**Background**

Many laboratories still cool rotary evaporators and jacketed vessels with tap water that runs to waste. They need a benchtop recirculating chiller: an air-cooled machine that keeps water or water-glycol cold in its own bath and pumps it through two hoses to the outside ware.

**Goals**

- Remove 1.2 kW from a bath at 20 °C in rooms up to 30 °C, and cool the bath to −20 °C.
- Give 0.5 bar against a closed outlet and 20 L/min through short open hoses. Draw liquid back with 0.3 bar of suction, so that open vessels can be served.
- Work on a fill of 6 L, half a litre more or less. Surplus liquid must run to a vessel, not over the bench.
- Empty through a hose at the rear, without tilting.
- Let the user take the air filter out without tools, with a pull of at most 40 N.
- Let one person move the full machine along the bench, with at most 250 N.

**Constraints**

- 2,000 machines a year.
- At most 350 mm wide, 600 mm deep with its hose fittings, and 620 mm high; at most 45 kg empty.
- 230 V through a standard C13 lead, at most 1.25 kW. Protection IP21. All touchable metal earthed.
- Hose connections: male M16 x 1, for hose of 12 mm bore. Data sockets: RS 232 (D-sub 9) and USB-B.
- Refrigerant with a warming potential below 150; if it is flammable, at most 150 g. Parts that hold refrigerant must stand three times their highest working pressure.
- The liquid may be between −20 and 70 °C. Outside faces are wiped with 70% ethanol.
- Condensation must not reach live parts.

**Design reasoning**

**What the brief loads**

I choose propane (R290), whose warming potential of about 3 meets the limit of 150. It condenses at about 60 °C at 21 bar, so a switch stops the compressor there, and refrigerant parts must stand 63 bar. Full, the machine weighs 37.5 + 6 = 43.5 kg, or 427 N.

**Cold liquid above a hot machine room**

1. *The bath sits over the compressor.* Side by side, the compressor's 172 mm foot plate leaves 178 mm of the permitted 350. Insulation cuts that to under 140 mm, too narrow for the 194 mm cooling coil. Stacked, the cabinet is 310 mm wide.

2. *Air runs from front to back*, through filter, condenser and fan, then over the compressor. Side louvres would be blocked by neighbouring instruments. The fan's rated 520 m³/h carries about 174 W per kelvin, so 1.2 kW of cooling plus 0.95 kW of compressor power warms the air by 12 K. Real flow will be lower.

3. *Two cross walls carry a deck, and the bath hangs from it.* Base and walls are galvanised steel, 2 and 1.5 mm. The front wall also gives the flap's and filter's magnets something to hold. The deck is 316, because it lies next to the liquid. Eight lugs on it hold the hood's lips, for lifting the machine by its hood: 427 / 8 = 53 N each if evenly shared. The 1 mm lips have still to be worked out for an uneven lift.

**Sending liquid out and fetching it back**

4. *The pump casing is immersed and its motor stands dry above.* A pump under the bath would need a seal against standing liquid, just above the electrics. Here, leaks from the casing stay in the bath, so its flat joints need no gaskets.

5. *One shaft carries two impellers.* A pressure wheel alone would fill an open vessel until it overflowed. The 48 mm lower wheel feeds the outlet; the 42 mm upper wheel draws from the return and throws into the bath, which also stirs it. At 4,600 rpm the lower rim moves at 11.6 m/s, and half of density times speed squared is 0.67 bar. The upper wheel's figure is 0.51 bar.

6. *The shaft is 14 mm thick* because it hangs from the motor with no lower bearing. Carrying on at the motor's 8 mm would make it (14/8)⁴ = 9.4 times as flexible.

**Getting heat out of six litres**

7. *The evaporator is a coil in the bath.* A plate exchanger in the hose circuit could freeze when the user closes a hose. The coil has 5.5 turns on a 184 mm circle: 3.18 m of 10 mm tube, or 0.10 m². At 1.2 kW that is 12 kW/m². The 0.9 mm stainless wall costs only about 0.7 K, and it welds directly to the 316 bath.

8. *The bath is drawn in one piece*, 230 x 250 x 150 mm inside, so it has no seams in its walls. A standpipe 139 mm above its floor takes surplus liquid to a barb at the rear.

9. *The condenser is flat aluminium tube with folded fins*, only 25 mm deep. Baffles divide its 19 tubes into passes of 6, 4, 4, 3 and 2, narrowing as vapour turns to liquid.

**Keeping condensation off the mains**

10. *Foam is bonded to the bath*, 18 to 20 mm thick at the sides. Over 0.20 m² and 50 K it leaks about 17 W. Pads cover the bath cover and the deck around it, sleeves cover the pump pipes, the drain hose and the cold refrigerant lines, and acetal bushes separate the ports from the back panel. A sloping roof shields the inverter's terminals. Its side is turned down towards the drain, and the speed leads come in behind that side, with a drip loop.

**What the user handles**

11. The front flap pulls off four magnets, and the filter behind it off two. Each port has flats for a second spanner, so tightening a union nut need not twist the pump pipe. The drain is a screw valve that stops after four turns.

**Making 2,000 a year**

- Chassis, side panels, hood and earth strap: laser-cut and bent sheet, with holes kept clear of bends. No dedicated tools.
- Bath: two draws, then piercing; this asks for large corner radii. Funnel: one draw.
- Bezel, flap, rear grille and rear frame: injection-moulded PC-ABS, with 3 mm walls and draft.
- Lid: routed from 2 mm PC-ABS sheet.
- Pump chamber, pump cover and impellers: moulded PEEK with 2 mm main walls and a straight pull.
- Shaft, ports and most drain fittings: turned 316.
- Refrigerant lines: bent copper, 8 x 0.8 mm, at 20 mm radius.
- Condenser: furnace-brazed in one piece.
- Jacket: moulded foam. Gaskets and pads: die-cut.

**Bought parts**

Compressor with inverter, fan, pump motor, expansion valve, drier, pressure switch, 24 V supply, mains inlet with switch and fuse, level float, temperature probe, seals, feet and castors.

**Order of assembly**

1. Fit feet and castors to the base, then front wall, condenser, shroud with fan, and compressor.
2. Fit the valve bracket and refrigerant lines, then the rear wall.
3. Weld coil, stays, drain stub and standpipe into the bath. Leak-test and insulate it, hang it in the deck and lower both.
4. Braze the lines to the coil's tails, which end 76 mm below the foam. Test and charge the circuit, then insulate the lines.
5. Connect drain and overflow, then insulate the drain hose.
6. Build the pump on the bath cover and lower it through the deck's 132 x 204 mm opening.
7. Fit supply, controller, back panel, the ports' earth strap and wiring.
8. Slide on the hood with its bezel. Add funnel seal, rear frame, side panels, grille, filter, flap and lid.

**Check against the brief**

- *Size:* met, 311 x 518 x 551 mm over barbs and lid grip, of 350 x 600 x 620.
- *Mass:* met, 37.5 kg empty, of 45.
- *Cooling:* to be tested, at 20 and −20 °C. In a hot room condensation comes near 60 °C, close to the cut-out. The controller must then slow the compressor, so 1.2 kW at 30 °C is not assured. A larger condenser must keep condensation well below the cut-out, with a stronger fan if the real flow is too small: at half the rated flow the air alone would leave at 30 + 2 x 12 = 54 °C. The two have to be sized together, and may widen the cabinet, which has 39 mm to spare.
- *Pressure and suction:* to be tested. The sums above leave room for losses.
- *Flow:* to be tested. At 20 L/min the 10 mm barb sees 4.2 m/s, a velocity pressure of 0.09 bar.
- *Fill:* met. Immersed parts displace about 0.5 L, so over 564 cm² the level is 106 mm at 5.5 L, above the 97 mm coil, and 124 mm at 6.5 L, below the standpipe.
- *Drain:* met, through a rear hose barb 115 mm below the bath's floor.
- *Overflow:* to be tested. It also leads to a rear barb, for a hose to a vessel, but the barb's 10 mm bore may not keep up with a fast pour and must then be widened.
- *Filter:* to be tested; the flap should need about 34 N, the filter 7 N.
- *Moving:* to be tested. The user raises the base's front edge and rolls the machine on its two rear castors, which run only forward and back. With the mass at mid-depth, 427 N x 165/374 = 188 N. Sideways, along the bench, the castors don't roll but skid; if that takes more than 250 N, swivel ones must replace them.
- *Power:* met, about 1,100 W of 1,250: 950 W for the compressor, and 124 W for pump motor, fan and valve, which draw some 150 W through the 24 V supply. A stronger fan has to be added to this sum.
- *Earthing:* all touchable metal has a path, but the resistance of its joints is to be measured. Toothed washers earth the hood. Side panels, drain and overflow fittings rely on plain screws and nuts, and need such washers if they measure too high. The lid lies on rubber, where a steel one would have no path to earth, so it is plastic. Acetal bushes and rubber grommets isolate the pump ports with their nuts and barbs, so a stainless strap joins both ports to the back panel. Each port clamps it between two steel nuts, because acetal in the grip would creep and loosen it. From ports to screw it is 31 mm long and 10 mm² in section: 0.72 x 0.031 / 10 = 0.0022 Ω, where 0.1 Ω is commonly allowed. Over 50 K it leaks only about 0.24 W.
- *IP21:* to be tested.
- *Connections:* met for hoses and mains, with M16 x 1 ports, barbs for 12 mm hose and C14 inlet. The back panel has openings for both data sockets, but the sockets themselves aren't on the modelled controller board yet and must be added.
- *Charge:* about 90 g with the condenser as drawn, to be tested; a larger one holds more, and the limit is 150 g.
- *Three times pressure:* missed by these sums, and to be tested after the changes. The copper lines see 25 MPa at 63 bar, the steel coil 29; proof for the bought parts must come from their makers. The condenser tube is the weak spot: at 63 bar its 0.5 mm wall over 3.2 mm ports would bend at about 129 MPa, more than soft aluminium bears, so it relies on the fins brazed to it for support. The 1.5 mm headers see 6.3 x 14.5 / 1.5 = 61 MPa, also above the yield point of soft aluminium, about 40 MPa. The tube needs narrower ports, which cost pressure drop; headers and caps must be thicker, by an amount to be worked out with the tube slots. The model that follows has neither these changes nor the larger condenser and its fan, and all of them hold up its release.
- *Liquid and wiping:* to be tested, above all FKM seals at −20 °C and PC-ABS in ethanol. EPDM seals or a more resistant plastic must replace what fails.
- *Condensation:* to be tested at −20 °C in humid air. Bare, the drain hose and valve would drip beside the inverter, so foam covers the hose and the valve's inner end, from the jacket to the rear wall. It is 8 mm thick, but only 3.5 mm over the valve's nut. The valve's outer end is bare and can drip behind that wall. The standpipe's lower end and the overflow hose are bare too, inside the machine room, and need foam. The roof's side hangs 1 mm from the foam and ends 11 mm above the inverter's top, so the test must also show that no drop passes from foam to sheet and on to the terminals; if one does, the side must hang further off.
- *Volume:* the processes suit 2,000 a year; tooling is not costed.
- *Shaft:* run-out and seal life are to be tested, since the lip runs on grease above the liquid.

design.py (build123d, millimetres) builds the pieces and their assembly, and ends with product, the parts list, where each made piece names the folder of its shop programs. Its other words: bodies: what moves as one, the first standing still; joins: how the copies of a body hold; joints: a tree, each at 0 in the pose drawn; after: joints that move first; holds_by: the pair that keeps a setting, or hand, or load; loose: taken away before the rest moves; stops: copies that meet at the end of a range; followers: pushed along until they touch; springs: their two ends; order: each copy with the way it comes from, and how far; show: about six seconds of the product at work; comes_out: pulls right out; along: threaded on before the wire is fixed; yearly: how many are made in a year; spec: the ratings, loads, sizes and flows of such a product; harnesses: wires and cables with their ends, holds and runs, cut to length; fills: oil, gas, sand, potting or vacuum in a vessel, not drawn. Part 1 of 4:

FILE: design.py
"""Air-cooled benchtop recirculating chiller with a 5 to 7 L bath."""
from math import cos, radians, sin, tan

from build123d import *
from build123d.topology import SkipClean


# Cabinet. Its pieces are drawn about the cabinet's origin: on the floor, under the middle of the front face.
WIDTH, DEPTH, TOP = 310, 490, 545
BOTTOM, SHOULDER, HOOD_Z = 25, 354, 377  # the waist lies between shoulder and hood
CORNER_R = 6
WAIST_X, WAIST_FRONT, WAIST_REAR = 141, 35.5, 465
SKIN_FRONT, SKIN_REAR = 24, 470  # ends of the side panels
SEAM = 0.5
SKIN, SHEET, PLATE = 1, 1.5, 2  # sheet thicknesses
WALL, DRAFT = 3, 1  # of the housing mouldings
BASE_Z = BOTTOM + SKIN
FLOOR = BASE_Z + PLATE
CHASSIS_X = WIDTH / 2 - SKIN - SEAM
DECK_Z = 420
FRONT_WALL_Y, REAR_WALL_Y = 37.5, 446  # outer faces
TONGUE_X, FLAP_TONGUE, BEZEL_TONGUE = 116, 16, 30  # tongues of flap and bezel enter slots in the waist
PANEL_Y, PANEL_TABS = (SKIN_FRONT + SKIN_REAR) / 2, (-160, 0, 160)
TAB_NECK, PANEL_SLIDE = 8, 6  # the side panels slide forward, and their T-shaped tabs hook behind the waist
LUG_D, LUG_L, LUG_YS, HOOD_SLIDE = 7.1, 8, range(80, 411, 110), 15  # the hood's lips slide under lugs, which bear the unit when it is lifted
FOOT_X, FOOT_Y, CASTOR_X, CASTOR_Y, WHEEL_D = 138, 67, 137.5, 410, 22
CLEAR_3, CLEAR_4 = 3.4, 4.5
CLINCH = {3: (4.2, 6.3, 1.5), 4: (5.4, 7.9, 2), 6: (8.7, 11, 4)}  # hole, body, height
STANDOFF_L = 10

# Louvres
LOUVRE_TOP, LOUVRE_PITCH, LOUVRE_GAP, LOUVRES = 259.5, 13.7, 8.5, 15
FLAP_D, FLAP_GROOVE, FLAP_RECESS = SKIN_FRONT - SEAM, 13, 2
GRILLE_D, GRILLE_GROOVE = DEPTH - SKIN_REAR - SEAM, 10
MAGNET_D, MAGNET_H, FILTER_MAGNET_D, FILTER_MAGNET_H = 6, 3, 4, 2
FRAME_BAND = 27

# Bezel. Places on its leaning face are (across, up the slope) from the middle of its lower edge.
LEAN, BEZEL_D = 10, 30
NOTCH_W, NOTCH_H = 144, 11.5
FACE = Plane((0, 0, HOOD_Z), x_dir=(1, 0, 0), z_dir=(0, -cos(radians(LEAN)), sin(radians(LEAN))))
HOOD_FRONT = 60
HOOD_SEAM = FACE.offset(-(BEZEL_D + SEAM) * cos(radians(LEAN)))  # the hood's front edge
CHEEK_AT, CHEEK_L = 44, 50  # flanges of that edge, each with an upright finger that holds the bezel's lower end
FINGER = HOOD_SEAM.from_local_coords((0, CHEEK_AT - 3))
RECESS, FOIL, KEY, KEY_RISE = 0.5, 0.28, 11, 0.5
KEY_FOIL, LEVEL_FOIL = ((46, 97.5), 154, 82.5), ((-53.5, 97.5), 29, 82.5)  # middle, width, height
NAME_STRIP, DISPLAY_WINDOW, LEVEL_WINDOW = ((46, 45.5), 154, 15.5), ((45.5, 104.5), 124, 30), ((-53.5, 102), 4, 37)
KEY_PITCH = 15.2
KEYS = [(x + k * KEY_PITCH, 78.5) for x in (7, 63) for k in range(3)] + [(x, 128.5) for x in (-21.5, 93, 113)]
LEVEL_LEDS = [(LEVEL_WINDOW[0][0], LEVEL_WINDOW[0][1] + k * 7.2) for k in range(-2, 3)]
LOCK_LED, COOLING_LED = (105.5, 134), (2, 100)
DIGITS, DIGIT_PITCH = [(28, 106), (79, 106)], 10.16
PCB, BOARD_R, SWITCH_H, KEY_TRAVEL = 1.6, 2, 9.5, 0.25
KEY_GAP, LAMP_D, LAMP_L = 0.25, 3, 8  # the gap under the foil takes the scatter of the switches' height
DISPLAY_BOARD, DISPLAY_PLUG = ((30, 106.5), 186, 79), (75, 128)
DISPLAY_HOLES = [(x, y) for x in (-10, 50, 103) for y in (72, 141)]
PILOT_D, PILOT_DEEP = 2.3, 6.7
DISPLAY_FACE = FACE.offset(KEY_RISE - RECESS - KEY_GAP - SWITCH_H)  # the board's front

# Lid and funnel
LID_W, LID_D, LID_Y = 166, 136, 192
GRIP_W, GRIP_D, GRIP_RIM, GRIP_DEEP, GRIP_WALL = 92, 36, 2.5, 18, 1.8
POCKET_W, POCKET_D = 82, 25
FILL_W, FILL_D, FILL_R, PLUG_H = 136, 106, 26, 6
FUNNEL_Z, FUNNEL_H, FUNNEL_SLOPE, FUNNEL_LIP, FUNNEL_R = TOP - 5, 40, 20, 12, 4
SEAL_FLANGE, SEAL_WALL, SEAL_SKIRT = 1, 2, 7  # of the funnel's seal
NECK_D, NECK_WALL = 40, 1.5

# Bath
BATH_W, BATH_D, BATH_H, BATH_R, BATH_Y = 230, 250, 150, 35, 270
BATH_LIP, BATH_FLOOR_R, BATH_LIP_R, JACKET = 22, 12, 5, 20
GASKET, GASKET_SET, LIMITER_D = 2.5, 1.6, 7  # closed-cell foam, free and squeezed; the screws clamp through spacers
BATH_Z = DECK_Z - SHEET - GASKET_SET
BATH_BOTTOM = BATH_Z - BATH_H - SKIN
COVER_W, COVER_D, COVER_LAP = 164, 236, 16
COVER_Z = DECK_Z + GASKET_SET
COVER_TOP = COVER_Z + PLATE
COVER_PAD, DECK_PAD, NECK_LAGGING, PIPE_LAGGING = 12, 8, 13, 8  # closed-cell foam between the cold metal and the electrics
COIL_D, COIL_WALL, COIL_R, COIL_PITCH, COIL_TURNS, COIL_Z = 10, 0.9, 92, 12, 5.5, 293
TAIL_Y, TAIL_Z, TAIL_R = 340, 170, 25  # the tails end low, away from the jacket, where they are brazed
STAYS, STAY_W = 3, 16
FLOAT_AT, PROBE_AT, FLOAT_Z, FLOAT_TRAVEL, FLOAT_H = (-48, 225), (50, 322), 378, 24, 20
DRAIN_X, DRAIN_Y, DRAIN_Z, DRAIN_TURNS, DRAIN_OPEN, OUTLET_AT, SEAT_AT, DRAIN_SEAL = 60, 372, 190, 4, 1080, 6.6, 4, 2
ELBOW_D, ELBOW_WALL, ELBOW_R, ELBOW_SOCKET, OUTLET_L = 8, 1, 16, 4, 24
OVERFLOW_AT, OVERFLOW_TOP, OVERFLOW_END = (92, 366), 406, 224  # the standpipe; 7 L stand at 399
OVERFLOW_Z, OVERFLOW_L = 183, 56  # its barb in the rear hatch

# Pump; heights are from the underside of its floor plate
PUMP_Y, ROD_R, ROD_D, ROD_L, ROD_TAP, SPACER = 295, 40, 8, 95, 12, 20
SPIGOT_D, SPIGOT_L = 6, 1.3  # the rods' ends centre the casing on the cover
LIP_SEAL_D, LIP_SEAL_H, LIP_SEAL_Z, HOUSING_D, HOUSING_SPIGOT = 24, 7, 2, 30, 26  # DIN 3760; the same bore centres the motor
PUMP_WALL, STAGE, GALLERY, PUMP_FRONT = 2, 12, 10, -35
WEB_Z = SHEET + STAGE
PUMP_COVER_Z = WEB_Z + PUMP_WALL + STAGE
PUMP_H = PUMP_COVER_Z + PUMP_WALL + GALLERY + SHEET
PUMP_Z = COVER_Z - ROD_L - PUMP_H
RODS = [(ROD_R * cos(radians(a)), ROD_R * sin(radians(a))) for a in (90, 210, 330)]
OUTLET, RETURN = (22, 42), (-22, 42)
PRESSURE_D, SUCTION_D, VANES, VANE_H, HUB_D, HUB_L, DISC_Z = 48, 42, 7, 8, 13, 11, 2
SHAFT_D, SHAFT_L, SEAT_D, SEAT_L, SEAT_FLAT, SHAFT_THREAD = 14, 158, 8, 19.5, 3.2, 10
MOTOR_SHAFT_D, MOTOR_FLAT, SOCKET_L, SET_SCREW_AT = 8, 3, 16, 5  # the socket bottoms on the motor's shaft
HUBS_Z = WEB_Z + PUMP_WALL / 2  # where the two hubs meet
SHAFT_Z = HUBS_Z + HUB_L - SEAT_L - SHAFT_THREAD
MOTOR_Z, MOTOR_FLANGE, MOTOR_H = COVER_TOP + SPACER, 4, 58
PIPE_D, PIPE_WALL, PIPE_R = 14, 1, 35
PIPE_BORE = PIPE_D - 2 * PIPE_WALL
PORT_Y, PORT_Z, PORT_L, BARB_L, SEAL_SET, COLLAR = REAR_WALL_Y - SHEET, 465, 48, 25, 1.2, 3  # the union nuts stand proud of the rear frame
PORT_AF, PORT_FLATS = 14, (29, 39)
BUSH_D, BUSH_T, BUSH_SPIGOT = 34, 6, 28  # plastic bushes keep the ports' cold from the back panel
UNION_AF, UNION_TURNS = 22, 7

# Refrigeration
CONDENSER_Y, CONDENSER_Z, HEADER_X, HEADER_D, HEADER_WALL, CAP_T, STUB_Z = 56, 162, 131, 32, SHEET, 3, 89
TUBES, TUBE_W, TUBE_H, TUBE_L = 19, 25, 2.5, 252
FIN_H, FIN_T, FIN_PITCH, FINS = 8, 0.15, 1.25, 178
TUBE_PITCH = TUBE_H + FIN_H
TUBE_ZS = [(k - (TUBES - 1) / 2) * TUBE_PITCH for k in range(TUBES)]
SLOT_W, SLOT_H = TUBE_W + 0.1, TUBE_H + 0.1
BAFFLES = (6, 14), (10, 17)  # under these tubes from the top, in the left and the right header: five passes
CORE_H = HEADER_L = TUBES * TUBE_PITCH + FIN_H
EAR_Z = 116
AIR_W, AIR_H, SHROUD_X = 220, 204, 121
FAN, FAN_BORE, FAN_D, FAN_PITCH, FAN_Y, FAN_Z, GUARD = 180, 172, 50, 152, 97, 150, 2
POT_W, POT_D, POT_H, POT_Y, POT_Z, POT_STUB_Y, DISCHARGE_Z, SUCTION_Z = 160, 204, 180, 283, 39, 235, 75, 130
MOUNTS = [(x, POT_Y + y) for x in (-72, 72) for y in (-85, 85)]
INVERTER_TOP, TABS_Y, MAINS_TABS, SPEED_TABS = 170, 405, (-35, -25, -15), (22, 28)
LINE_D, LINE_WALL, LINE_R, SOCKET, POT_STUB_L = 8, 0.8, 20, 10, 15
DRIER_Y, DRIER_L, DRIER_D, LIQUID_Z, VALVE_Y = 160, 100, 19, 130, 292
BRACKET_X, BRACKET_Y, CLIP_REACH = HEADER_X - DRIER_D / 2, 272, 17
LOOP_X, LOOP_YS, LOOP_ZS = -128, (165, 410), (65, 135)  # the suction line's loop lets the compressor move on its mounts
SENSOR_L, SENSOR_H = 14, 11
STUB_Y = CONDENSER_Y + HEADER_D / 2 + 3
DISCHARGE_LINE = [(-HEADER_X, STUB_Y, CONDENSER_Z + STUB_Z), (-HEADER_X, 112, CONDENSER_Z + STUB_Z), (-HEADER_X, 112, 190),
                  (-HEADER_X, 300, 190), (-COIL_R, 300, DISCHARGE_Z), (-COIL_R, POT_STUB_Y + POT_STUB_L, DISCHARGE_Z)]
LIQUID_LINE = [(HEADER_X, STUB_Y, CONDENSER_Z - STUB_Z), (HEADER_X, 112, CONDENSER_Z - STUB_Z), (HEADER_X, 112, LIQUID_Z),
               (HEADER_X, DRIER_Y + SOCKET, LIQUID_Z)]
INJECTION_LINE = [(HEADER_X, VALVE_Y, LIQUID_Z - 20), (HEADER_X, VALVE_Y, 65), (COIL_R, TAIL_Y, 65), (COIL_R, TAIL_Y, TAIL_Z + SOCKET)]
SUCTION_LINE = [(-COIL_R, POT_STUB_Y - POT_STUB_L, SUCTION_Z), (-COIL_R, LOOP_YS[0], SUCTION_Z), *[(LOOP_X, y, LOOP_ZS[0]) for y in LOOP_YS],
                (-COIL_R, LOOP_YS[1], LOOP_ZS[1]), (-COIL_R, TAIL_Y, LOOP_ZS[1]), (-COIL_R, TAIL_Y, TAIL_Z + SOCKET)]
PUMP_PIPE = [(0, PUMP_Y + OUTLET[1], PUMP_Z + PUMP_H - 5), (0, PUMP_Y + OUTLET[1], PORT_Z), (0, PORT_Y - BUSH_T - 6, PORT_Z)]

# Electrics
CARRIER_X, BAY_X = 112, 118
SUPPLY_Y, SUPPLY_Z = 320, 478
SUPPLY_HOLES = [(x, y) for x in (-58.5, 58.5) for y in (-38.5, 38.5)]
CONTROLLER_W, CONTROLLER_H, CONTROLLER_Z = 140, 100, 482
CONTROLLER_HOLES = [(x, y) for x in (-62, 62) for y in (-44, 44)]
RS232_AT, USB_AT, DSUB_SET, DSUB_PITCH = 18, -20, 9.1, 25  # along the controller's rear edge; the D-sub's fixing holes
INLET_X, INLET_Z, EARTH_AT, DECK_EARTH_AT = -62, 503, (-98, 455), (-102, 420)
GROMMET_X, GROMMET_Y, GROMMET_D = 72, 430, 20
WALL_TIE_Z, CARRIER_TIE = 290, (280, 500)
ROOF_XS, ROOF_FRONT, ROOF_ZS = (-55, 45), 375, (240, 232)  # over the inverter; it falls to the rear wall
ROOF_SIDE, ROOF_DROP = (12, 46), 54  # the side turned down towards the drain: its ends behind the front edge, and its height

# Mains switch in the inlet module: at each pole a sprung plunger tips a contact blade; depths are from the rocker's pivot
ROCKER_AT, ROCKER_TILT, ROCKER_W, ROCKER_UNDER, PIVOT_D, PIVOT_L = (0, 14, 2), 9, 12.6, 3, 1.2, 14.2
WELL_L, WELL_W, WELL_DEEP, BARRIER, SWITCH_PLAY, POLES = 19.2, 13, 16, 1.2, 0.1, [(0, -3.5), (0, 3.5)]
BLADE_L, BLADE_W, BLADE_T, BLADE_TILT, FULCRUM_DEEP, CONTACT_X, CONTACT_W, PRONG = 16, 4, 0.6, 15, 12, 7, 1.6, 0.8
PLUNGER_D, PLUNGER_L, NOSE_R, BARREL_D, BARREL_L = 3, 5.5, 1, 4.8, 10
CLICK_D, CLICK_WIRE, CLICK_FREE, CLICK_FITTED, CLICK_RATE = 2.8, 0.4, 8.2, 7, 2.36  # the plungers' springs, with 8 active coils
NOSE_DEEP = (FULCRUM_DEEP * cos(radians(BLADE_TILT)) - BLADE_T - NOSE_R) / cos(radians(ROCKER_TILT + BLADE_TILT)) + NOSE_R
PLUNGER_DEEP, PLUNGER_LIFT = NOSE_DEEP - PLUNGER_L, 1

UP, DOWN, FORE, AFT, LEFT, RIGHT = (0, 0, 1), (0, 0, -1), (0, -1, 0), (0, 1, 0), (-1, 0, 0), (1, 0, 0)
STANDING, HANGING = (Align.CENTER, Align.CENTER, Align.MIN), (Align.CENTER, Align.CENTER, Align.MAX)
CUT = Mode.SUBTRACT


def level(z):
    return Plane.XY.offset(z)


def front(y):
    """Sketches in x and z; faces the front."""
    return Plane.XZ.offset(-y)


def side(x):
    """Sketches in y and z; faces right."""
    return Plane.YZ.offset(x)


def facing(way, points):
    return [Plane(p, x_dir=AFT if way[0] else RIGHT, z_dir=way).location for p in points]


def behind(places, grip):
    """The nuts of screws that pass through so much."""
    return [p * Location((0, 0, -grip), (180, 0, 0)) for p in places]


def on(plane, points):
    return [plane.location * Pos(*p) for p in points]


SUPPLY = Plane((-CARRIER_X, SUPPLY_Y, SUPPLY_Z), x_dir=AFT, z_dir=RIGHT)
CONTROLLER = Plane((CARRIER_X + PLATE - STANDOFF_L, PORT_Y - 1 - CONTROLLER_W / 2, CONTROLLER_Z), x_dir=FORE, z_dir=LEFT)
INLET = Plane((INLET_X, REAR_WALL_Y, INLET_Z), x_dir=LEFT, z_dir=AFT)
ROCKER = Plane(INLET.location * Location(ROCKER_AT, (0, -ROCKER_TILT, 0)))  # off
FULCRUM = Plane(INLET.location * Pos(ROCKER_AT) * Location((0, 0, -FULCRUM_DEEP), (0, BLADE_TILT, 0)))
DRAIN = Plane((DRAIN_X, REAR_WALL_Y, DRAIN_Z), x_dir=RIGHT, z_dir=AFT)
OVERFLOW = Plane((OVERFLOW_AT[0], REAR_WALL_Y, OVERFLOW_Z), x_dir=RIGHT, z_dir=AFT)
PUMP = Plane((0, PUMP_Y, PUMP_Z))
PORTS = facing(AFT, [(x, PORT_Y, PORT_Z) for x in (OUTLET[0], RETURN[0])])
SENSORS = [Plane((COIL_R, TAIL_Y, 140), x_dir=RIGHT, z_dir=UP), Plane((-COIL_R, 375, LOOP_ZS[1]), x_dir=UP, z_dir=AFT)]  # the coil's inlet and outlet
CLIPS = [Plane((BRACKET_X, 222, LIQUID_Z - CLIP_REACH), x_dir=UP, z_dir=RIGHT).location,  # on drier and valve
         Plane((BRACKET_X, VALVE_Y + CLIP_REACH, LIQUID_Z + 12), x_dir=FORE, z_dir=RIGHT).location]

# Screw places: under the head, z out of the work
WALL_SCREWS = facing(DOWN, [(x, y, BASE_Z) for y in (FRONT_WALL_Y + 12, REAR_WALL_Y - 12) for x in (-95, 95)])
DECK_SCREWS = facing(UP, [(x, FRONT_WALL_Y + 12, DECK_Z) for x in (-80, 80)])
BACK_SCREWS = facing(UP, [(x, REAR_WALL_Y + 9, DECK_Z + SHEET) for x in (-85, 85)])
PANEL_SCREWS = facing(DOWN, [(x, PANEL_Y + y, BOTTOM) for x in (-140, 140) for y in (-115, 115)])
CASTOR_SCREWS = facing(DOWN, [(x, CASTOR_Y + y, BASE_Z - PLATE) for x in (-CASTOR_X, CASTOR_X) for y in (-18, 18)])
FEET = facing(DOWN, [(x, FOOT_Y, BASE_Z) for x in (-FOOT_X, FOOT_X)])
MOUNT_PLACES = facing(UP, [(x, y, FLOOR) for x, y in MOUNTS])
CONDENSER_SCREWS = facing(FORE, [(x, FRONT_WALL_Y, CONDENSER_Z + z) for x in (-80, 80) for z in (-EAR_Z, EAR_Z)])
FAN_SCREWS = facing(AFT, [(x * FAN_PITCH / 2, FAN_Y + FAN_D + GUARD, FAN_Z + z * FAN_PITCH / 2) for x in (-1, 1) for z in (-1, 1)])
BATH_X = BATH_W / 2 + 15
BATH_SCREWS = facing(UP, [(x, BATH_Y + y, DECK_Z) for x in (-42, 42) for y in (-BATH_D / 2 - 15, BATH_D / 2 + 15)]
                     + [(x, BATH_Y - 80, DECK_Z) for x in (-BATH_X, BATH_X)])
CARRIER_SCREWS = facing(UP, [(x, BATH_Y + y, DECK_Z + PLATE) for x in (-BATH_X, BATH_X) for y in (0, 80)] + [(BATH_X, 430, DECK_Z + PLATE)])
BATH_HOLES = BATH_SCREWS + [p * Pos(0, 0, -PLATE) for p in CARRIER_SCREWS[:4]]
COVER_SCREWS = facing(UP, [(x, BATH_Y + y, COVER_TOP) for x in (-74, 74) for y in (-100, 0, 100)])
FRAME_SCREWS = facing(AFT, [(x, SKIN_REAR + SHEET + WALL, z) for x in (-141.5, 141.5) for z in (440, 498)])
HOOD_SCREWS = facing(AFT, [(x, SKIN_REAR + SHEET, 469) for x in (-141.5, 141.5)])  # on toothed washers: they earth the hood
LUGS = [p for way in (LEFT, RIGHT) for p in facing(way, [(way[0] * (WAIST_X - SHEET), y, HOOD_Z + SKIN + SEAM + LUG_D / 2) for y in LUG_YS])]
GRILLE_SCREWS = facing(AFT, [(x, WAIST_REAR + WALL, z) for z in (44, 334) for x in (-120, 120)])
BEZEL_SCREWS = facing(AFT, [(x, HOOD_FRONT + SKIN, 532) for x in (-130, -40, 130)])
CHEEK_SCREWS = facing(AFT, [(x, FINGER.Y + SKIN, FINGER.Z - 7) for x in (-146, 146)])
DISPLAY_SCREWS = behind(on(DISPLAY_FACE, DISPLAY_HOLES), PCB)
BRACKET_SCREWS = facing(DOWN, [(x, BRACKET_Y - 14, BASE_Z) for x in (98, 111)])
CLIP_SCREWS = [p * Pos(0, 0, SKIN) for p in CLIPS]
ROOF_SCREWS = facing(AFT, [(x, REAR_WALL_Y, 270) for x in (-42, 30)])
MAGNETS = facing(FORE, [(x, FRONT_WALL_Y, z) for x in (-135, 135) for z in (44, 315)])
INLET_SCREWS = on(INLET.offset(3), [(-20, 0), (20, 0)])
STRAP_SCREWS = facing(AFT, [(0, REAR_WALL_Y + SKIN, 436)])  # on a toothed washer: it earths the pump ports
GROMMETS = facing(UP, [(x, GROMMET_Y, DECK_Z) for x in (-GROMMET_X, GROMMET_X)])
EARTH_STUDS = facing(FORE, [(EARTH_AT[0], REAR_WALL_Y, EARTH_AT[1])]) + facing(UP, [(*DECK_EARTH_AT, DECK_Z - SHEET)])


# ---- Features
def strip(plane, corners, length, t, radii=None):
    """Bent sheet. The corners run along one face with the metal on their left; radii are inside the bends."""
    points = [Vector(*c) for c in corners]
    ways = [(b - a).normalized() for a, b in zip(points, points[1:])]
    lefts = [Vector(-w.Y, w.X) for w in ways]
    far = [p + (a + b) * t / (1 + a.dot(b)) for p, a, b in zip(points, lefts[:1] + lefts, lefts + lefts[-1:])]
    turns = [(r, a.cross(b).Z > 0) for r, a, b in zip(radii or [t] * len(ways), ways, ways[1:])]
    with BuildPart() as bent:
        with BuildSketch(plane):
            with BuildLine():
                FilletPolyline(*points, radius=[r + t * left for r, left in turns])
                FilletPolyline(*far, radius=[r + t * (not left) for r, left in turns])
                Line(points[0], far[0])
                Line(points[-1], far[-1])
            make_face()
        extrude(amount=length, dir=plane.z_dir)
    return bent.part


def pierce(places, d, depth=10):
    with Locations(*places):
        Cylinder(d / 2, 2 * depth, mode=CUT)


def block(xs, ys, zs, mode=Mode.ADD):
    with Locations([tuple(sum(span) / 2 for span in (xs, ys, zs))]):
        Box(*[abs(b - a) for a, b in (xs, ys, zs)], mode=mode)


def cones(places, d, height, draft=DRAFT, mode=Mode.ADD):
    """Round bosses or cores of diameter d at their places, growing with the draft along z."""
    with Locations(*places):
        Cone(d / 2, d / 2 + height * tan(radians(draft)), height, align=STANDING, mode=mode)


def turned(profile):
    with BuildPart() as piece:
        with BuildSketch(Plane.XZ):
            Polygon(*profile, align=None)
        revolve(axis=Axis.Z)
    return piece.part


def ring(outer, inner, height):
    return turned([(inner / 2, 0), (outer / 2, 0), (outer / 2, height), (inner / 2, height)])


def pipe(corners, d, wall, radius):
    with BuildPart() as tube:
        with BuildLine() as path:
            FilletPolyline(*corners, radius=radius)
        with BuildSketch(Plane(corners[0], z_dir=Vector(corners[1]) - Vector(corners[0]))):
            Circle(d / 2)
            Circle(d / 2 - wall, mode=CUT)
        sweep(path=path.line)
    return tube.part


def barbs(root, crest, tip, count=3, pitch=5.5):
    """Outline of a hose barb that ends at z = tip."""
    rise = (crest - root) / 2
    return [p for k in range(count, 0, -1) for p in ((root / 2, tip - k * pitch), (crest / 2, tip - k * pitch + rise))] + [(root / 2, tip)]


def cup_form(width, depth, corner, height, slope, floor_r, lip, lip_r, sheet=0):
    """The punch of a drawn cup with these inside sizes at its mouth, or the room in its die; the lip's top lies on z = 0."""
    grow = sheet * tan(radians(45 - slope / 2))
    with BuildPart() as form:
        with BuildSketch(level(-sheet)):
            RectangleRounded(width + 2 * grow, depth + 2 * grow, corner + grow)
        extrude(amount=-height, taper=slope)
        fillet(form.faces().sort_by(Axis.Z)[0].edges(), floor_r + sheet)
        with BuildSketch(level(-sheet)):
            RectangleRounded(width + 2 * lip + 10, depth + 2 * lip + 10, corner + lip + 5)
        extrude(amount=10)
        fillet(form.faces().filter_by(Plane.XY).sort_by(Axis.Z)[1].inner_wires()[0].edges(), lip_r + SKIN - sheet)
    return form.part


def cup(sizes):
    width, depth, corner, height, _, _, lip, _ = sizes
    with BuildPart() as drawn:
        add(cup_form(*sizes, SKIN))
        add(cup_form(*sizes), mode=CUT)
        with BuildSketch(level(SKIN)):
            RectangleRounded(width + 2 * lip, depth + 2 * lip, corner + lip)
        extrude(amount=-2 * height, mode=Mode.INTERSECT)
    return drawn.part


# ---- Chassis and skin
def make_base():
    with BuildPart() as base:
        add(strip(front(WAIST_REAR - 6), [(-CHASSIS_X, 46), (-CHASSIS_X, BASE_Z), (CHASSIS_X, BASE_Z), (CHASSIS_X, 46)], WAIST_REAR - 6 - 26, PLATE))
        add(strip(side(-140), [(WAIST_REAR - 10, BASE_Z), (WAIST_REAR, BASE_Z), (WAIST_REAR, 54)], 280, PLATE))
        block((-NOTCH_W / 2, NOTCH_W / 2), (0, FRONT_WALL_Y - 1), (BASE_Z, FLOOR), CUT)  # fingers hook behind the flap
        pierce(WALL_SCREWS + BRACKET_SCREWS, CLEAR_4)
        pierce(PANEL_SCREWS + CASTOR_SCREWS + GRILLE_SCREWS[:2], CLINCH[4][0])
        pierce(FEET + MOUNT_PLACES, CLINCH[6][0])
    return base.part


def cross_wall(y, inward, head):
    """A wall of the machine room with its outer face at y, and the way that its head flange points."""
    under, near = DECK_Z - SHEET, y + inward * SHEET
    foot, flank = [(near, 60), (near, FLOOR + SHEET), (y + inward * 20, FLOOR + SHEET)], [(-CHASSIS_X, y + inward * 20), (-CHASSIS_X, y), (CHASSIS_X, y), (CHASSIS_X, y + inward * 20)]
    crown = [(y, 320), (y, under), (y + inward * 20, under)] if head == inward else [(near, 320), (near, under), (y + head * 16, under)]
    with BuildPart() as wall:
        block((-CHASSIS_X + 5, CHASSIS_X - 5), (y, near), (FLOOR + 5, 333))
        add(strip(level(50), flank[::inward], 280, SHEET))
        add(strip(side(-115), foot[::-inward], 230, SHEET))
        add(strip(side(-97), crown[::-1], 194, SHEET))
    return wall.part


def make_front_wall():
    with BuildPart() as wall:
        add(cross_wall(FRONT_WALL_Y, 1, 1))
        with BuildSketch(front(FRONT_WALL_Y)):
            with Locations((0, CONDENSER_Z)):
                RectangleRounded(AIR_W, AIR_H, 6)
        extrude(amount=-SHEET, mode=CUT)
        pierce(CONDENSER_SCREWS, CLEAR_4)
        pierce(WALL_SCREWS[:2] + DECK_SCREWS, CLINCH[4][0])
    return wall.part


def make_rear_wall():
    with BuildPart() as wall:
        add(cross_wall(REAR_WALL_Y, -1, 1))
        with BuildSketch(front(REAR_WALL_Y)):
            with Locations(*[(x, z) for x in range(-132, 133, 12) for z in (96, 162, 228) if not (DRAIN_X - 20 < x < OVERFLOW_AT[0] + 20 and z == 162
                             or abs(x - DRAIN_X) < 6 and z == 228)]):
                SlotOverall(60, 8, rotation=90)  # air outlet
            with Locations(*[(x + dx, WALL_TIE_Z) for x in (-GROMMET_X, GROMMET_X) for dx in (-4, 4)]):
                Rectangle(3, 6)  # cable tie bridges
        extrude(amount=SHEET, mode=CUT)
        pierce([DRAIN.location], 12.2)
        pierce([OVERFLOW.location], 16.2)
        pierce(ROOF_SCREWS, CLEAR_4)
        pierce(WALL_SCREWS[2:] + BACK_SCREWS, CLINCH[4][0])
    return wall.part


def make_deck():
    """Carries the bath; its skirts are the waist."""
    with BuildPart() as deck:
        add(strip(front(WAIST_REAR - 4), [(WAIST_X, 338), (WAIST_X, DECK_Z), (-WAIST_X, DECK_Z), (-WAIST_X, 338)], WAIST_REAR - WAIST_FRONT - 8, SHEET))
        add(strip(side(4 - WAIST_X), [(WAIST_REAR, 324), (WAIST_REAR, DECK_Z), (WAIST_FRONT, DECK_Z), (WAIST_FRONT, 338)], 2 * WAIST_X - 8, SHEET))
        for x in (-WAIST_X, WAIST_X - SHEET):  # the skirts close the corners
            block((x, x + SHEET), (WAIST_FRONT + SHEET + SEAM, WAIST_REAR - SHEET - SEAM), (338, DECK_Z - 5))
        block((-WAIST_X, WAIST_X), (WAIST_FRONT, WAIST_FRONT + SHEET), (338, DECK_Z - 5))
        block((-WAIST_X, WAIST_X), (WAIST_REAR - SHEET, WAIST_REAR), (324, DECK_Z - 5))
        with BuildSketch(front(WAIST_FRONT)):
            for z, width, height in ((SHOULDER - 0.5, FLAP_TONGUE, 4.6), (HOOD_Z + 1, BEZEL_TONGUE, WALL + 0.6)):
                with Locations((-TONGUE_X, z), (TONGUE_X, z)):
                    Rectangle(width + 1, height)
            with Locations((0, 363)), GridLocations(30, 6, 2, 2):
                Circle(1)
        extrude(amount=-SHEET, mode=CUT)
        with Locations(*[(0, PANEL_Y + y + PANEL_SLIDE, SHOULDER - SKIN / 2) for y in PANEL_TABS]):
            Box(WIDTH, TAB_NECK + 2 * PANEL_SLIDE + 1, 1.6, mode=CUT)
        with BuildSketch(level(DECK_Z)):
            with Locations((0, BATH_Y)):
                RectangleRounded(COVER_W - 2 * COVER_LAP, COVER_D - 2 * COVER_LAP, 10)
        extrude(amount=-SHEET, mode=CUT)
        pierce(DECK_SCREWS + BACK_SCREWS + BATH_HOLES, CLEAR_4, 4)
        pierce(COVER_SCREWS + GRILLE_SCREWS[2:] + CARRIER_SCREWS[4:], CLINCH[4][0])
        pierce(GROMMETS, GROMMET_D)
        pierce(EARTH_STUDS[1:], 4)
        pierce(LUGS, LUG_D)
    return deck.part


def make_side_panel():
    """Hooks into the waist and is screwed from below; about the middle of the cabinet's side."""
    half, x = (SKIN_REAR - SKIN_FRONT) / 2, WIDTH / 2
    with BuildPart() as panel:
        add(strip(front(half), [(148, BOTTOM), (x, BOTTOM), (x, SHOULDER), (WAIST_X + SEAM, SHOULDER)], 2 * half, SKIN, [SKIN, CORNER_R - SKIN]))
        block((132, 149), (-128, 128), (BOTTOM, BASE_Z))
        for y in PANEL_TABS:
            for reach, wing in ((WAIST_X + 1, TAB_NECK / 2), (WAIST_X - SHEET - 0.3, TAB_NECK / 2 + PANEL_SLIDE)):
                block((WAIST_X - 5, reach), (y - wing, y + wing), (SHOULDER - SKIN, SHOULDER))
        pierce([Pos(0, -PANEL_Y) * p for p in PANEL_SCREWS[2:]], CLEAR_4)
    return panel.part


def make_hood():
    x, lip = WIDTH / 2, WAIST_X + SEAM
    with BuildPart() as hood:
        add(strip(front(SKIN_REAR), [(lip, HOOD_Z), (x, HOOD_Z), (x, TOP), (-x, TOP), (-x, HOOD_Z), (-lip, HOOD_Z)], SKIN_REAR, SKIN, [CORNER_R - SKIN] * 4))
        split(bisect_by=HOOD_SEAM, keep=Keep.BOTTOM)
        block((-140, 140), (HOOD_FRONT - 1, HOOD_FRONT + 2.6), (TOP - 2, TOP), CUT)  # flanges and their reliefs
        add(strip(side(-139), [(HOOD_FRONT + 4, TOP), (HOOD_FRONT, TOP), (HOOD_FRONT, 524)], 278, SKIN))
        block((-x, x), (SKIN_REAR - 2.6, SKIN_REAR), (427, 509), CUT)
        with Locations(*on(HOOD_SEAM, [(0, CHEEK_AT + CHEEK_L / 2)])):
            Box(WIDTH, CHEEK_L + 2, 5.2, mode=CUT)
        cheek = Plane(HOOD_SEAM.from_local_coords((0, CHEEK_AT)), x_dir=RIGHT, z_dir=HOOD_SEAM.y_dir)
        for s in (-1, 1):
            add(strip(level(428), [(s * x, SKIN_REAR - 4), (s * x, SKIN_REAR), (s * 133, SKIN_REAR)][::s], 80, SKIN))
            add(strip(cheek, [(s * (lip + SEAM), 0), (s * x, 0), (s * x, 4)][::s], CHEEK_L, SKIN))
            finger = [(p.Y, p.Z) for p in (HOOD_SEAM.from_local_coords((0, CHEEK_AT + 2)), FINGER, FINGER - (0, 0, 13))]
            add(strip(side(s * (lip + SEAM + 4.5) - 4.5), finger, 9, SKIN))
        with Locations(*[(0, y + HOOD_SLIDE, HOOD_Z) for y in LUG_YS]):
            Box(2 * (WAIST_X - SHEET + LUG_L + 1), LUG_D + 3, 4, mode=CUT)  # notches that pass the lugs
        with BuildSketch(level(TOP)):
            with Locations((0, LID_Y)):
                RectangleRounded(FILL_W, FILL_D, FILL_R)
        extrude(amount=-SKIN, mode=CUT)
        pierce(BEZEL_SCREWS + CHEEK_SCREWS, 4)
        pierce(FRAME_SCREWS + HOOD_SCREWS, CLINCH[4][0])
    return hood.part


def make_back_panel():
    """Set back, so that the plugs stay inside the rear frame."""
    socket_x = CONTROLLER.origin.X - PCB - 6
    with BuildPart() as panel:
        add(strip(level(DECK_Z + 4), [(-150, SKIN_REAR), (-BAY_X, SKIN_REAR), (-BAY_X, PORT_Y), (BAY_X, PORT_Y), (BAY_X, SKIN_REAR), (150, SKIN_REAR)], 116, SHEET))
        add(strip(side(-110), [(PORT_Y, TOP - 2), (PORT_Y, DECK_Z), (WAIST_REAR - 2, DECK_Z)], 220, SHEET))
        with BuildSketch(front(REAR_WALL_Y)):
            with Locations((INLET_X, INLET_Z)):
                RectangleRounded(27.5, 47.5, 1.5)  # IEC 60320 C14 inlet module
            with Locations((socket_x, CONTROLLER_Z + RS232_AT)):
                RectangleRounded(14, 32, 1)  # D-sub 9
            with Locations((socket_x, CONTROLLER_Z + USB_AT)):
                RectangleRounded(14, 14, 1)  # USB-B
            with Locations((20, 514)), GridLocations(8, 0, 12, 1):
                SlotOverall(36, 3, rotation=90)
            with Locations(EARTH_AT):
                Circle(2)
        extrude(amount=SHEET, mode=CUT)
        pierce(PORTS, BUSH_SPIGOT + 0.2, 2)
        pierce(INLET_SCREWS, CLINCH[3][0])
        pierce(STRAP_SCREWS, CLINCH[4][0])
        pierce(BACK_SCREWS + FRAME_SCREWS + HOOD_SCREWS, CLEAR_4)
    return panel.part


def carrier(s, ys, foot_to, top):
    """An upright on the deck, s = -1 on the left."""
    x = s * CARRIER_X
    with BuildPart() as angle:
        add(strip(front(foot_to), [(x, top), (x, DECK_Z), (s * 138, DECK_Z)][::s], foot_to - ys[0], PLATE))
        block((x, x + s * PLATE), ys, (DECK_Z + 6, top))
        pierce(CARRIER_SCREWS, CLEAR_4)
    return angle.part


def make_supply_carrier():
    with BuildPart() as plate:
        add(carrier(-1, (245, 395), 365, 527))
        pierce(on(SUPPLY, SUPPLY_HOLES), CLEAR_3)
    return plate.part


def make_board_carrier():
    with BuildPart() as plate:
        add(carrier(1, (258, 440), 440, 534))
        pierce(on(CONTROLLER, CONTROLLER_HOLES), CLINCH[3][0], 12)
        with BuildSketch(side(CARRIER_X)):
            with Locations(CARRIER_TIE), GridLocations(0, 8, 1, 2):
                Rectangle(6, 3)  # cable tie bridge
        extrude(amount=PLATE, mode=CUT)
    return plate.part


def make_drip_roof():
    """Sheds what drips from the bath behind the inverter and its terminals; its side shields them from the drain."""
    (near, far), edge = ROOF_SIDE, ROOF_XS[1] - SHEET
    slope = Plane((0, ROOF_FRONT, ROOF_ZS[0]), x_dir=RIGHT, z_dir=(0, ROOF_FRONT - PORT_Y, ROOF_ZS[0] - ROOF_ZS[1]))
    with BuildPart() as roof:
        add(strip(side(ROOF_XS[0]), [(ROOF_FRONT, ROOF_ZS[0]), (PORT_Y, ROOF_ZS[1]), (PORT_Y, 278)], ROOF_XS[1] - ROOF_XS[0] - 4, SHEET))
        add(strip(slope.offset(-far), [(0, 0), (edge, 0), (edge, -ROOF_DROP)], far - near, SHEET))
        pierce(ROOF_SCREWS, CLINCH[4][0])
    return roof.part


def make_valve_bracket():
    """Carries drier and expansion valve."""
    xs, top = (BRACKET_X - PLATE, BRACKET_X), LIQUID_Z + 19
    with BuildPart() as bracket:
        block(xs, (205, BRACKET_Y - 6), (FLOOR, top))
        block(xs, (205, VALVE_Y + 26), (LIQUID_Z - 16, top))
        add(strip(level(FLOOR + 6), [(BRACKET_X, BRACKET_Y - 10), (BRACKET_X, BRACKET_Y), (92, BRACKET_Y)], 76, PLATE))
        add(strip(side(92), [(BRACKET_Y - 22, FLOOR), (BRACKET_Y, FLOOR), (BRACKET_Y, FLOOR + 12)], 25, PLATE))
        pierce(BRACKET_SCREWS + CLIPS, CLINCH[4][0], 5)
    return bracket.part


def make_lid():
    with BuildPart() as lid:
        with BuildSketch():
            RectangleRounded(LID_W, LID_D, 1.5)
            RectangleRounded(POCKET_W + 2 * GRIP_WALL + 0.3, POCKET_D + 2 * GRIP_WALL + 0.3, 2.5, mode=CUT)
        extrude(amount=PLATE)
    return lid.part


def make_lid_plug():
    """Insulates the lid and locates it in the fill opening."""
    with BuildPart() as plug:
        with BuildSketch():
            RectangleRounded(FILL_W - 2 * SEAL_WALL - 2, FILL_D - 2 * SEAL_WALL - 2, FILL_R - SEAL_WALL - 1)
            RectangleRounded(GRIP_W, GRIP_D, 3, mode=CUT)
        extrude(amount=PLUG_H)
    return plug.part


def grip_form():
    with BuildPart() as form:
        with BuildSketch():
            RectangleRounded(GRIP_W, GRIP_D, 2.5)
        extrude(amount=GRIP_RIM, taper=DRAFT)
        fillet(form.faces().sort_by(Axis.Z)[-1].edges(), 1.2)
        with BuildSketch():
            RectangleRounded(POCKET_W + 2 * GRIP_WALL, POCKET_D + 2 * GRIP_WALL, 3)
        extrude(amount=-GRIP_DEEP, taper=DRAFT)
        with BuildSketch(side(0)):  # snap barbs behind the lid
            y = POCKET_D / 2 + GRIP_WALL
            Polygon((-y - 0.6, -PLATE - 0.1), (-y - 0.6, -PLATE - 0.6), (0.3 - y, -5), (y - 0.3, -5), (y + 0.6, -PLATE - 0.6), (y + 0.6, -PLATE - 0.1), align=None)
        extrude(amount=10, both=True)
    return form.part


def grip_pocket():
    with BuildPart() as pocket:
        with BuildSketch(level(GRIP_RIM)):
            RectangleRounded(POCKET_W, POCKET_D, 1.5)
        extrude(amount=GRIP_WALL - GRIP_DEEP - GRIP_RIM, taper=DRAFT)
    return pocket.part


def make_lid_grip():
    with BuildPart() as grip:
        add(grip_form())
        add(grip_pocket(), mode=CUT)
    return grip.part


# ---- Housing mouldings
def trim_outline(low, high, low_r, inset=0):
    with BuildSketch() as outline:
        with Locations((0, (low + high) / 2)):
            Rectangle(WIDTH + 0.4 - 2 * inset, high - low - 2 * inset)
        fillet(outline.vertices().group_by(Axis.Y)[-1], max(CORNER_R - inset, 1))
        fillet(outline.vertices().group_by(Axis.Y)[0], max(low_r - inset, 1))
    return outline.sketch


def louvre_grooves(depth):
    with BuildPart() as grooves:
        with BuildSketch(side(0)):
            with Locations(*[(0, LOUVRE_TOP - k * LOUVRE_PITCH) for k in range(LOUVRES)]):
                Polygon((-1, 0), (-1, -LOUVRE_GAP - 0.5), (depth, -1.8), (depth, -0.8), align=None)
        extrude(amount=WIDTH, both=True)
    return grooves.part


def cover_blank(depth):
    with BuildPart() as blank:
        with BuildSketch(front(depth)):
            add(trim_outline(BOTTOM, SHOULDER, 2.5))
        extrude(amount=depth, taper=DRAFT)
        fillet(blank.faces().sort_by(Axis.Y)[0].edges(), 1.5)
    return blank.part


def louvred_cover(depth, groove, shelf, rib_depth):
    """A shell with its face on y = 0; air passes up between the slats."""
    with BuildPart() as cover:
        add(cover_blank(depth))
        with BuildSketch(front(depth)):
            add(trim_outline(BOTTOM, SHOULDER, 2.5, WALL))
        extrude(amount=depth - WALL, taper=DRAFT, mode=CUT)
        with BuildSketch(side(0)):
            with Locations(*[(0, LOUVRE_TOP - k * LOUVRE_PITCH) for k in range(LOUVRES)]):
                Polygon((2, -LOUVRE_GAP - 1.8), (groove, -4.6), (groove, -1.8), (2, -5), align=None)
        extrude(amount=WIDTH / 2 - 1.5, both=True)
        with BuildSketch(front(WALL)):  # ribs
            with Locations((0, CONDENSER_Z)), GridLocations(100, 0, 3, 1):
                Rectangle(2, 218)
        extrude(amount=WALL - rib_depth, taper=0.6)
        with BuildSketch(front(depth)):  # the shelf reaches the waist
            with Locations((0, SHOULDER - WALL / 2)):
                Rectangle(2 * WAIST_X, WALL)
        extrude(amount=depth - shelf, taper=DRAFT)
    return cover.part


def finger_recess(low, high):
    with BuildSketch() as recess:
        with Locations((0, BOTTOM + (low + high) / 2)):
            Trapezoid(NOTCH_W + 2 * (high - low - 15), high - low, 47)
        fillet(recess.vertices().group_by(Axis.Y)[-1], 8)
    return recess.sketch


def flap_hollows():
    """What the front face lacks: louvres and the finger recess."""
    with BuildPart() as hollows:
        add(louvre_grooves(FLAP_GROOVE))
        with BuildSketch(front(FLAP_RECESS)):
            add(finger_recess(-2, 14))
        extrude(amount=WALL)
    return hollows.part


def make_front_flap():
    with BuildPart() as flap:
        add(louvred_cover(FLAP_D, FLAP_GROOVE, WAIST_FRONT - SEAM, 26.5))
        for s in (-1, 1):  # pointed tongues and the shelf's cut corners lead the flap in
            for y, rise, width, height in ((0, 0, FLAP_TONGUE, 2.5), (5, 0, FLAP_TONGUE - 0.4, 2.2), (10, 0.6, 9, 0.8)):
                with BuildSketch(front(WAIST_FRONT - SEAM + y)):
                    with Locations((s * TONGUE_X, SHOULDER - WALL / 2 + rise)):
                        Rectangle(width, height)
            loft(ruled=True)
            with Locations(Location((s * WAIST_X, WAIST_FRONT, SHOULDER), (0, 0, 45))):
                Box(4.5, 4.5, 10, mode=CUT)
        with BuildSketch(front(WALL)):  # keeps the wall even behind the recess
            add(finger_recess(1, 16))
        extrude(amount=-FLAP_RECESS + 0.5)
        reach = FRONT_WALL_Y - WALL  # posts of the catch magnets
        cones(MAGNETS, 9, reach + 0.5, 0.6)
        cones([p * Pos(0, 0, reach) * Rot(180, 0, 0) for p in MAGNETS], 4.5, reach, 0.6, CUT)
        pierce(MAGNETS, MAGNET_D + 0.1, MAGNET_H)
        add(flap_hollows(), mode=CUT)
    return flap.part


GRILLE = Location((0, DEPTH, 0), (0, 0, 180))
GRILLE_WELLS = [GRILLE.inverse() * p for p in GRILLE_SCREWS]
DRAIN_HATCH = (-(DRAIN_X + OVERFLOW_AT[0]) / 2, LOUVRE_TOP - 6.5 * LOUVRE_PITCH - 4.2), 88, 6 * LOUVRE_PITCH


def grille_hollows():
    """Louvres, screw wells and the hatch to drain and overflow."""
    with BuildPart() as hollows:
        add(louvre_grooves(GRILLE_GROOVE))
        cones(GRILLE_WELLS, 9, 25, mode=Mode.ADD)
        with BuildSketch(front(-1)):
            with Locations(DRAIN_HATCH[0]):
                RectangleRounded(*DRAIN_HATCH[1:], 4)
        extrude(amount=-GRILLE_D - 1, taper=DRAFT)
    return hollows.part


def make_rear_grille():
    with BuildPart() as grille:
        add(louvred_cover(GRILLE_D, GRILLE_GROOVE, DEPTH - WAIST_REAR - SEAM, GRILLE_D - 2))
        cones([p * Pos(0, 0, -WALL) for p in GRILLE_WELLS], 13.5, DEPTH - WAIST_REAR - 1)
        with BuildSketch(front(2)):
            with Locations(DRAIN_HATCH[0]):
                RectangleRounded(DRAIN_HATCH[1] + 5, DRAIN_HATCH[2] + 5, 6.5)
        extrude(amount=2 - GRILLE_D, taper=DRAFT)
        add(grille_hollows(), mode=CUT)
        pierce(GRILLE_WELLS, CLEAR_4 + 0.5, WALL + 1)
    return grille.part

def frame_form():
    rear = SKIN_REAR + SEAM
    with BuildPart() as form:
        with BuildSketch(front(rear)):
            add(trim_outline(HOOD_Z, TOP + 0.2, CORNER_R))
        extrude(amount=rear - DEPTH, taper=DRAFT)
        fillet(form.faces().sort_by(Axis.Y)[-1].edges(), 1.5)
        with BuildSketch(front(DEPTH)):
            with Locations((0, (HOOD_Z + TOP) / 2)):
                RectangleRounded(WIDTH - 2 * FRAME_BAND, TOP - HOOD_Z - 2 * FRAME_BAND + 16, 6)
        extrude(amount=DEPTH - rear, taper=DRAFT, mode=CUT)
        cones(FRAME_SCREWS, 9, 20, mode=CUT)
    return form.part


def make_rear_frame():
    rear, seat = SKIN_REAR + SEAM, SKIN_REAR + SHEET
    with BuildPart() as channel:
        with BuildSketch(front(rear)):
            add(trim_outline(HOOD_Z, TOP + 0.2, CORNER_R, WALL))
        extrude(amount=rear - DEPTH + WALL, taper=DRAFT)
        with BuildSketch(front(DEPTH)):
            with Locations((0, (HOOD_Z + TOP) / 2)):
                RectangleRounded(WIDTH - 2 * FRAME_BAND + 5, TOP - HOOD_Z - 2 * FRAME_BAND + 21, 8.5)
        extrude(amount=DEPTH - seat, taper=DRAFT, mode=CUT)
        cones([p * Pos(0, 0, -WALL) for p in FRAME_SCREWS], 13.5, 20, mode=CUT)
    with BuildPart() as frame:
        add(frame_form())
        add(channel.part, mode=CUT)
        pierce(FRAME_SCREWS, CLEAR_4 + 0.5, WALL + 1)
    return frame.part


def bezel_block(inset):
    """The bezel's outside, or its inside if inset by the wall."""
    with BuildPart() as solid:
        with BuildSketch(front(HOOD_FRONT)) as outline:
            add(trim_outline(HOOD_Z - 1, TOP + 0.4, CORNER_R))
            with Locations((0, HOOD_Z - 1 + NOTCH_H / 2)):
                Trapezoid(NOTCH_W, NOTCH_H, 46, mode=CUT)
            fillet([v for v in outline.vertices() if abs(v.X) < NOTCH_W / 2 + 1], 6)
            offset(amount=-inset)
        extrude(amount=HOOD_FRONT + 2, taper=DRAFT)
        split(bisect_by=FACE.offset(-inset), keep=Keep.BOTTOM)
        split(bisect_by=FACE.offset(-BEZEL_D * cos(radians(LEAN))), keep=Keep.TOP)
    return solid.part


def bezel_form():
    with BuildPart() as form:
        add(bezel_block(0))
        fillet(form.faces().sort_by(Axis(FACE.origin, FACE.z_dir))[-1].edges(), 1.5)
        with BuildSketch(FACE):
            for middle, width, height in (KEY_FOIL, LEVEL_FOIL, NAME_STRIP):
                with Locations(middle):
                    RectangleRounded(width + 0.8, height + 0.8, 2.4)
        extrude(amount=-RECESS, mode=CUT)
    return form.part


def board_boss(screw):
    """Drawn along the mould's pull, with a small core."""
    tip = Plane(behind([screw], PCB)[0])
    start = facing(FORE, [tip.from_local_coords((0, 0, 3.3)) + (0, 5, 0)])
    with BuildPart() as boss:
        cones(start, 6.5, 10, 0.6)
        cones(start, 1.7, 10, -0.55, CUT)
        split(bisect_by=tip, keep=Keep.TOP)
    return boss.part


def bezel_moulding():
    with BuildPart() as bezel:
        add(bezel_form())
        add(bezel_block(WALL), mode=CUT)
        for tip in behind(BEZEL_SCREWS + CHEEK_SCREWS, SKIN):  # bosses
            height = -FACE.to_local_coords(tip.position).Z - WALL
            cones([tip], 7, height + 1.5, 0.6)
            cones([tip], 3, height, -0.55, CUT)
        add([board_boss(p) for p in DISPLAY_SCREWS])
        for x, y, z in (p.position for p in CHEEK_SCREWS):  # webs to the side walls
            with BuildSketch(front(y - 5)):
                with Locations((x + (5 if x > 0 else -5), z)):
                    Rectangle(5, 1.5)
            extrude(amount=BEZEL_D - 4, taper=-0.6)
        with BuildSketch(front(BEZEL_D - 1)):  # tongues
            with Locations(*[(x, HOOD_Z + 1) for x in (-TONGUE_X, TONGUE_X)]):
                Rectangle(BEZEL_TONGUE, WALL - 0.1)
        extrude(amount=BEZEL_D - 1 - WAIST_FRONT - 7, taper=0.6)
        with BuildSketch(FACE.offset(-RECESS)) as openings:  # behind the foils
            with Locations(*KEYS):
                Circle(4.5)
            with Locations(*LEVEL_LEDS):
                Rectangle(3, 6)
            with Locations(Vector(LOCK_LED) - (0, 0.25)):
                SlotCenterToCenter(0.5, LAMP_D + 0.1, rotation=90)
            with Locations(DISPLAY_WINDOW[0]):
                RectangleRounded(DISPLAY_WINDOW[1] - 7, DISPLAY_WINDOW[2] - 6, 1)
        extrude(amount=WALL, dir=AFT, mode=CUT)
    return bezel.part


def make_bezel():
    """The pilots of the display's screws are drilled square to the face."""
    with BuildPart() as bezel:
        add(bezel_moulding())
        with Locations(*behind(DISPLAY_SCREWS, PCB)):
            add(turned([(0, -1), (PILOT_D / 2, -1), (PILOT_D / 2, PILOT_DEEP), (0, PILOT_DEEP + 0.3 * PILOT_D)]), mode=CUT)
    return bezel.part


def label(field, radius, thickness=FOIL):
    with BuildPart() as sheet:
        with BuildSketch():
            with Locations(field[0]):
                RectangleRounded(*field[1:], radius)
        extrude(amount=thickness)
    return sheet.part


def key_pads(grow):
    with BuildPart() as pads:
        with BuildSketch(level(grow)):
            with Locations(*KEYS):
                RectangleRounded(KEY + grow, KEY + grow, 1.5 + grow / 2)
        extrude(amount=KEY_RISE, taper=40)
    return pads.part


def key_blank():
    with BuildPart() as blank:
        add(label(KEY_FOIL, 2))
        add(label((DISPLAY_WINDOW[0], DISPLAY_WINDOW[1] + 0.2, DISPLAY_WINDOW[2] + 0.2), 1.1), mode=CUT)
        pierce([Pos(*LOCK_LED)], LAMP_D + 0.1)
    return blank.part


def make_key_foil():
    """Embossed over each key."""
    with BuildPart() as foil:
        add(key_blank())
        add(key_pads(FOIL))
        add(key_pads(0), mode=CUT)
    return foil.part


def make_level_foil():
    with BuildPart() as foil:
        add(label(LEVEL_FOIL, 2))
        add(label((LEVEL_WINDOW[0], LEVEL_WINDOW[1] + 0.2, LEVEL_WINDOW[2] + 0.2), 1.1), mode=CUT)
    return foil.part


def make_name_strip():
    return label(NAME_STRIP, 2)


def make_display_window():
    return label(DISPLAY_WINDOW, 1, RECESS)


def make_level_window():
    return label(LEVEL_WINDOW, 1, RECESS)


FILTER_EARS = [Pos(s * (AIR_W / 2 + 8), 0) for s in (-1, 1)]


def filter_form():
    """Its rim plugs into the front wall, which lies under z = 0. Offered backward, its posts keep it off the fins."""
    with BuildPart() as frame:
        for amount in (10.5, -4):
            with BuildSketch():
                RectangleRounded(AIR_W - 0.8, AIR_H - 0.8, 6)
            extrude(amount=amount, taper=DRAFT)
        with BuildSketch():
            RectangleRounded(AIR_W + 10, AIR_H + 10, 10)
            SlotCenterToCenter(AIR_W + 16, 12)
        extrude(amount=2)
        cones(FILTER_EARS, 8, 7, -DRAFT)
        cones([p * Pos(0, 0, FILTER_MAGNET_H + 1.5) for p in FILTER_EARS], 4, 4, mode=CUT)
        for z, amount in ((10.5, -8.5), (-4, 4)):
            with BuildSketch(level(z)):
                RectangleRounded(AIR_W - 4.6, AIR_H - 4.6, 4)
            extrude(amount=amount, taper=DRAFT, mode=CUT)
        with BuildSketch():
            with GridLocations(70, 97, 3, 2):
                RectangleRounded(66, 93, 2)
        extrude(amount=2, mode=CUT)
    return frame.part


def make_filter_frame():
    with BuildPart() as frame:
        add(filter_form())
        pierce(FILTER_EARS, FILTER_MAGNET_D + 0.1, FILTER_MAGNET_H)
    return frame.part


# ---- Bath
TAILS = facing(UP, [(x, TAIL_Y - BATH_Y, -BATH_H) for x in (-COIL_R, COIL_R)])
BATH_OUTLET = Pos(DRAIN_X, DRAIN_Y - BATH_Y, -BATH_H)
BATH_OVERFLOW = Pos(*OVERFLOW_AT, -BATH_H) * Pos(0, -BATH_Y)
BATH = Pos(0, BATH_Y, BATH_Z)
BATH_CUP = BATH_W, BATH_D, BATH_R, BATH_H, 0, BATH_FLOOR_R, BATH_LIP, BATH_LIP_R
FUNNEL_CUP = FILL_W, FILL_D, FILL_R, FUNNEL_H, FUNNEL_SLOPE, 8, FUNNEL_LIP, FUNNEL_R
BATH_PIERCINGS = [*[(p, COIL_D + 0.2) for p in TAILS + [BATH_OUTLET]], (BATH_OVERFLOW, PIPE_D + 0.2),
                  *[(BATH.inverse() * p * Pos(0, 0, BATH_Z - DECK_Z), CLINCH[4][0]) for p in BATH_HOLES]]


def make_bath():
    with BuildPart() as bath:
        add(cup(BATH_CUP))
        for place, d in BATH_PIERCINGS:
            pierce([place], d, 2)
    return bath.part
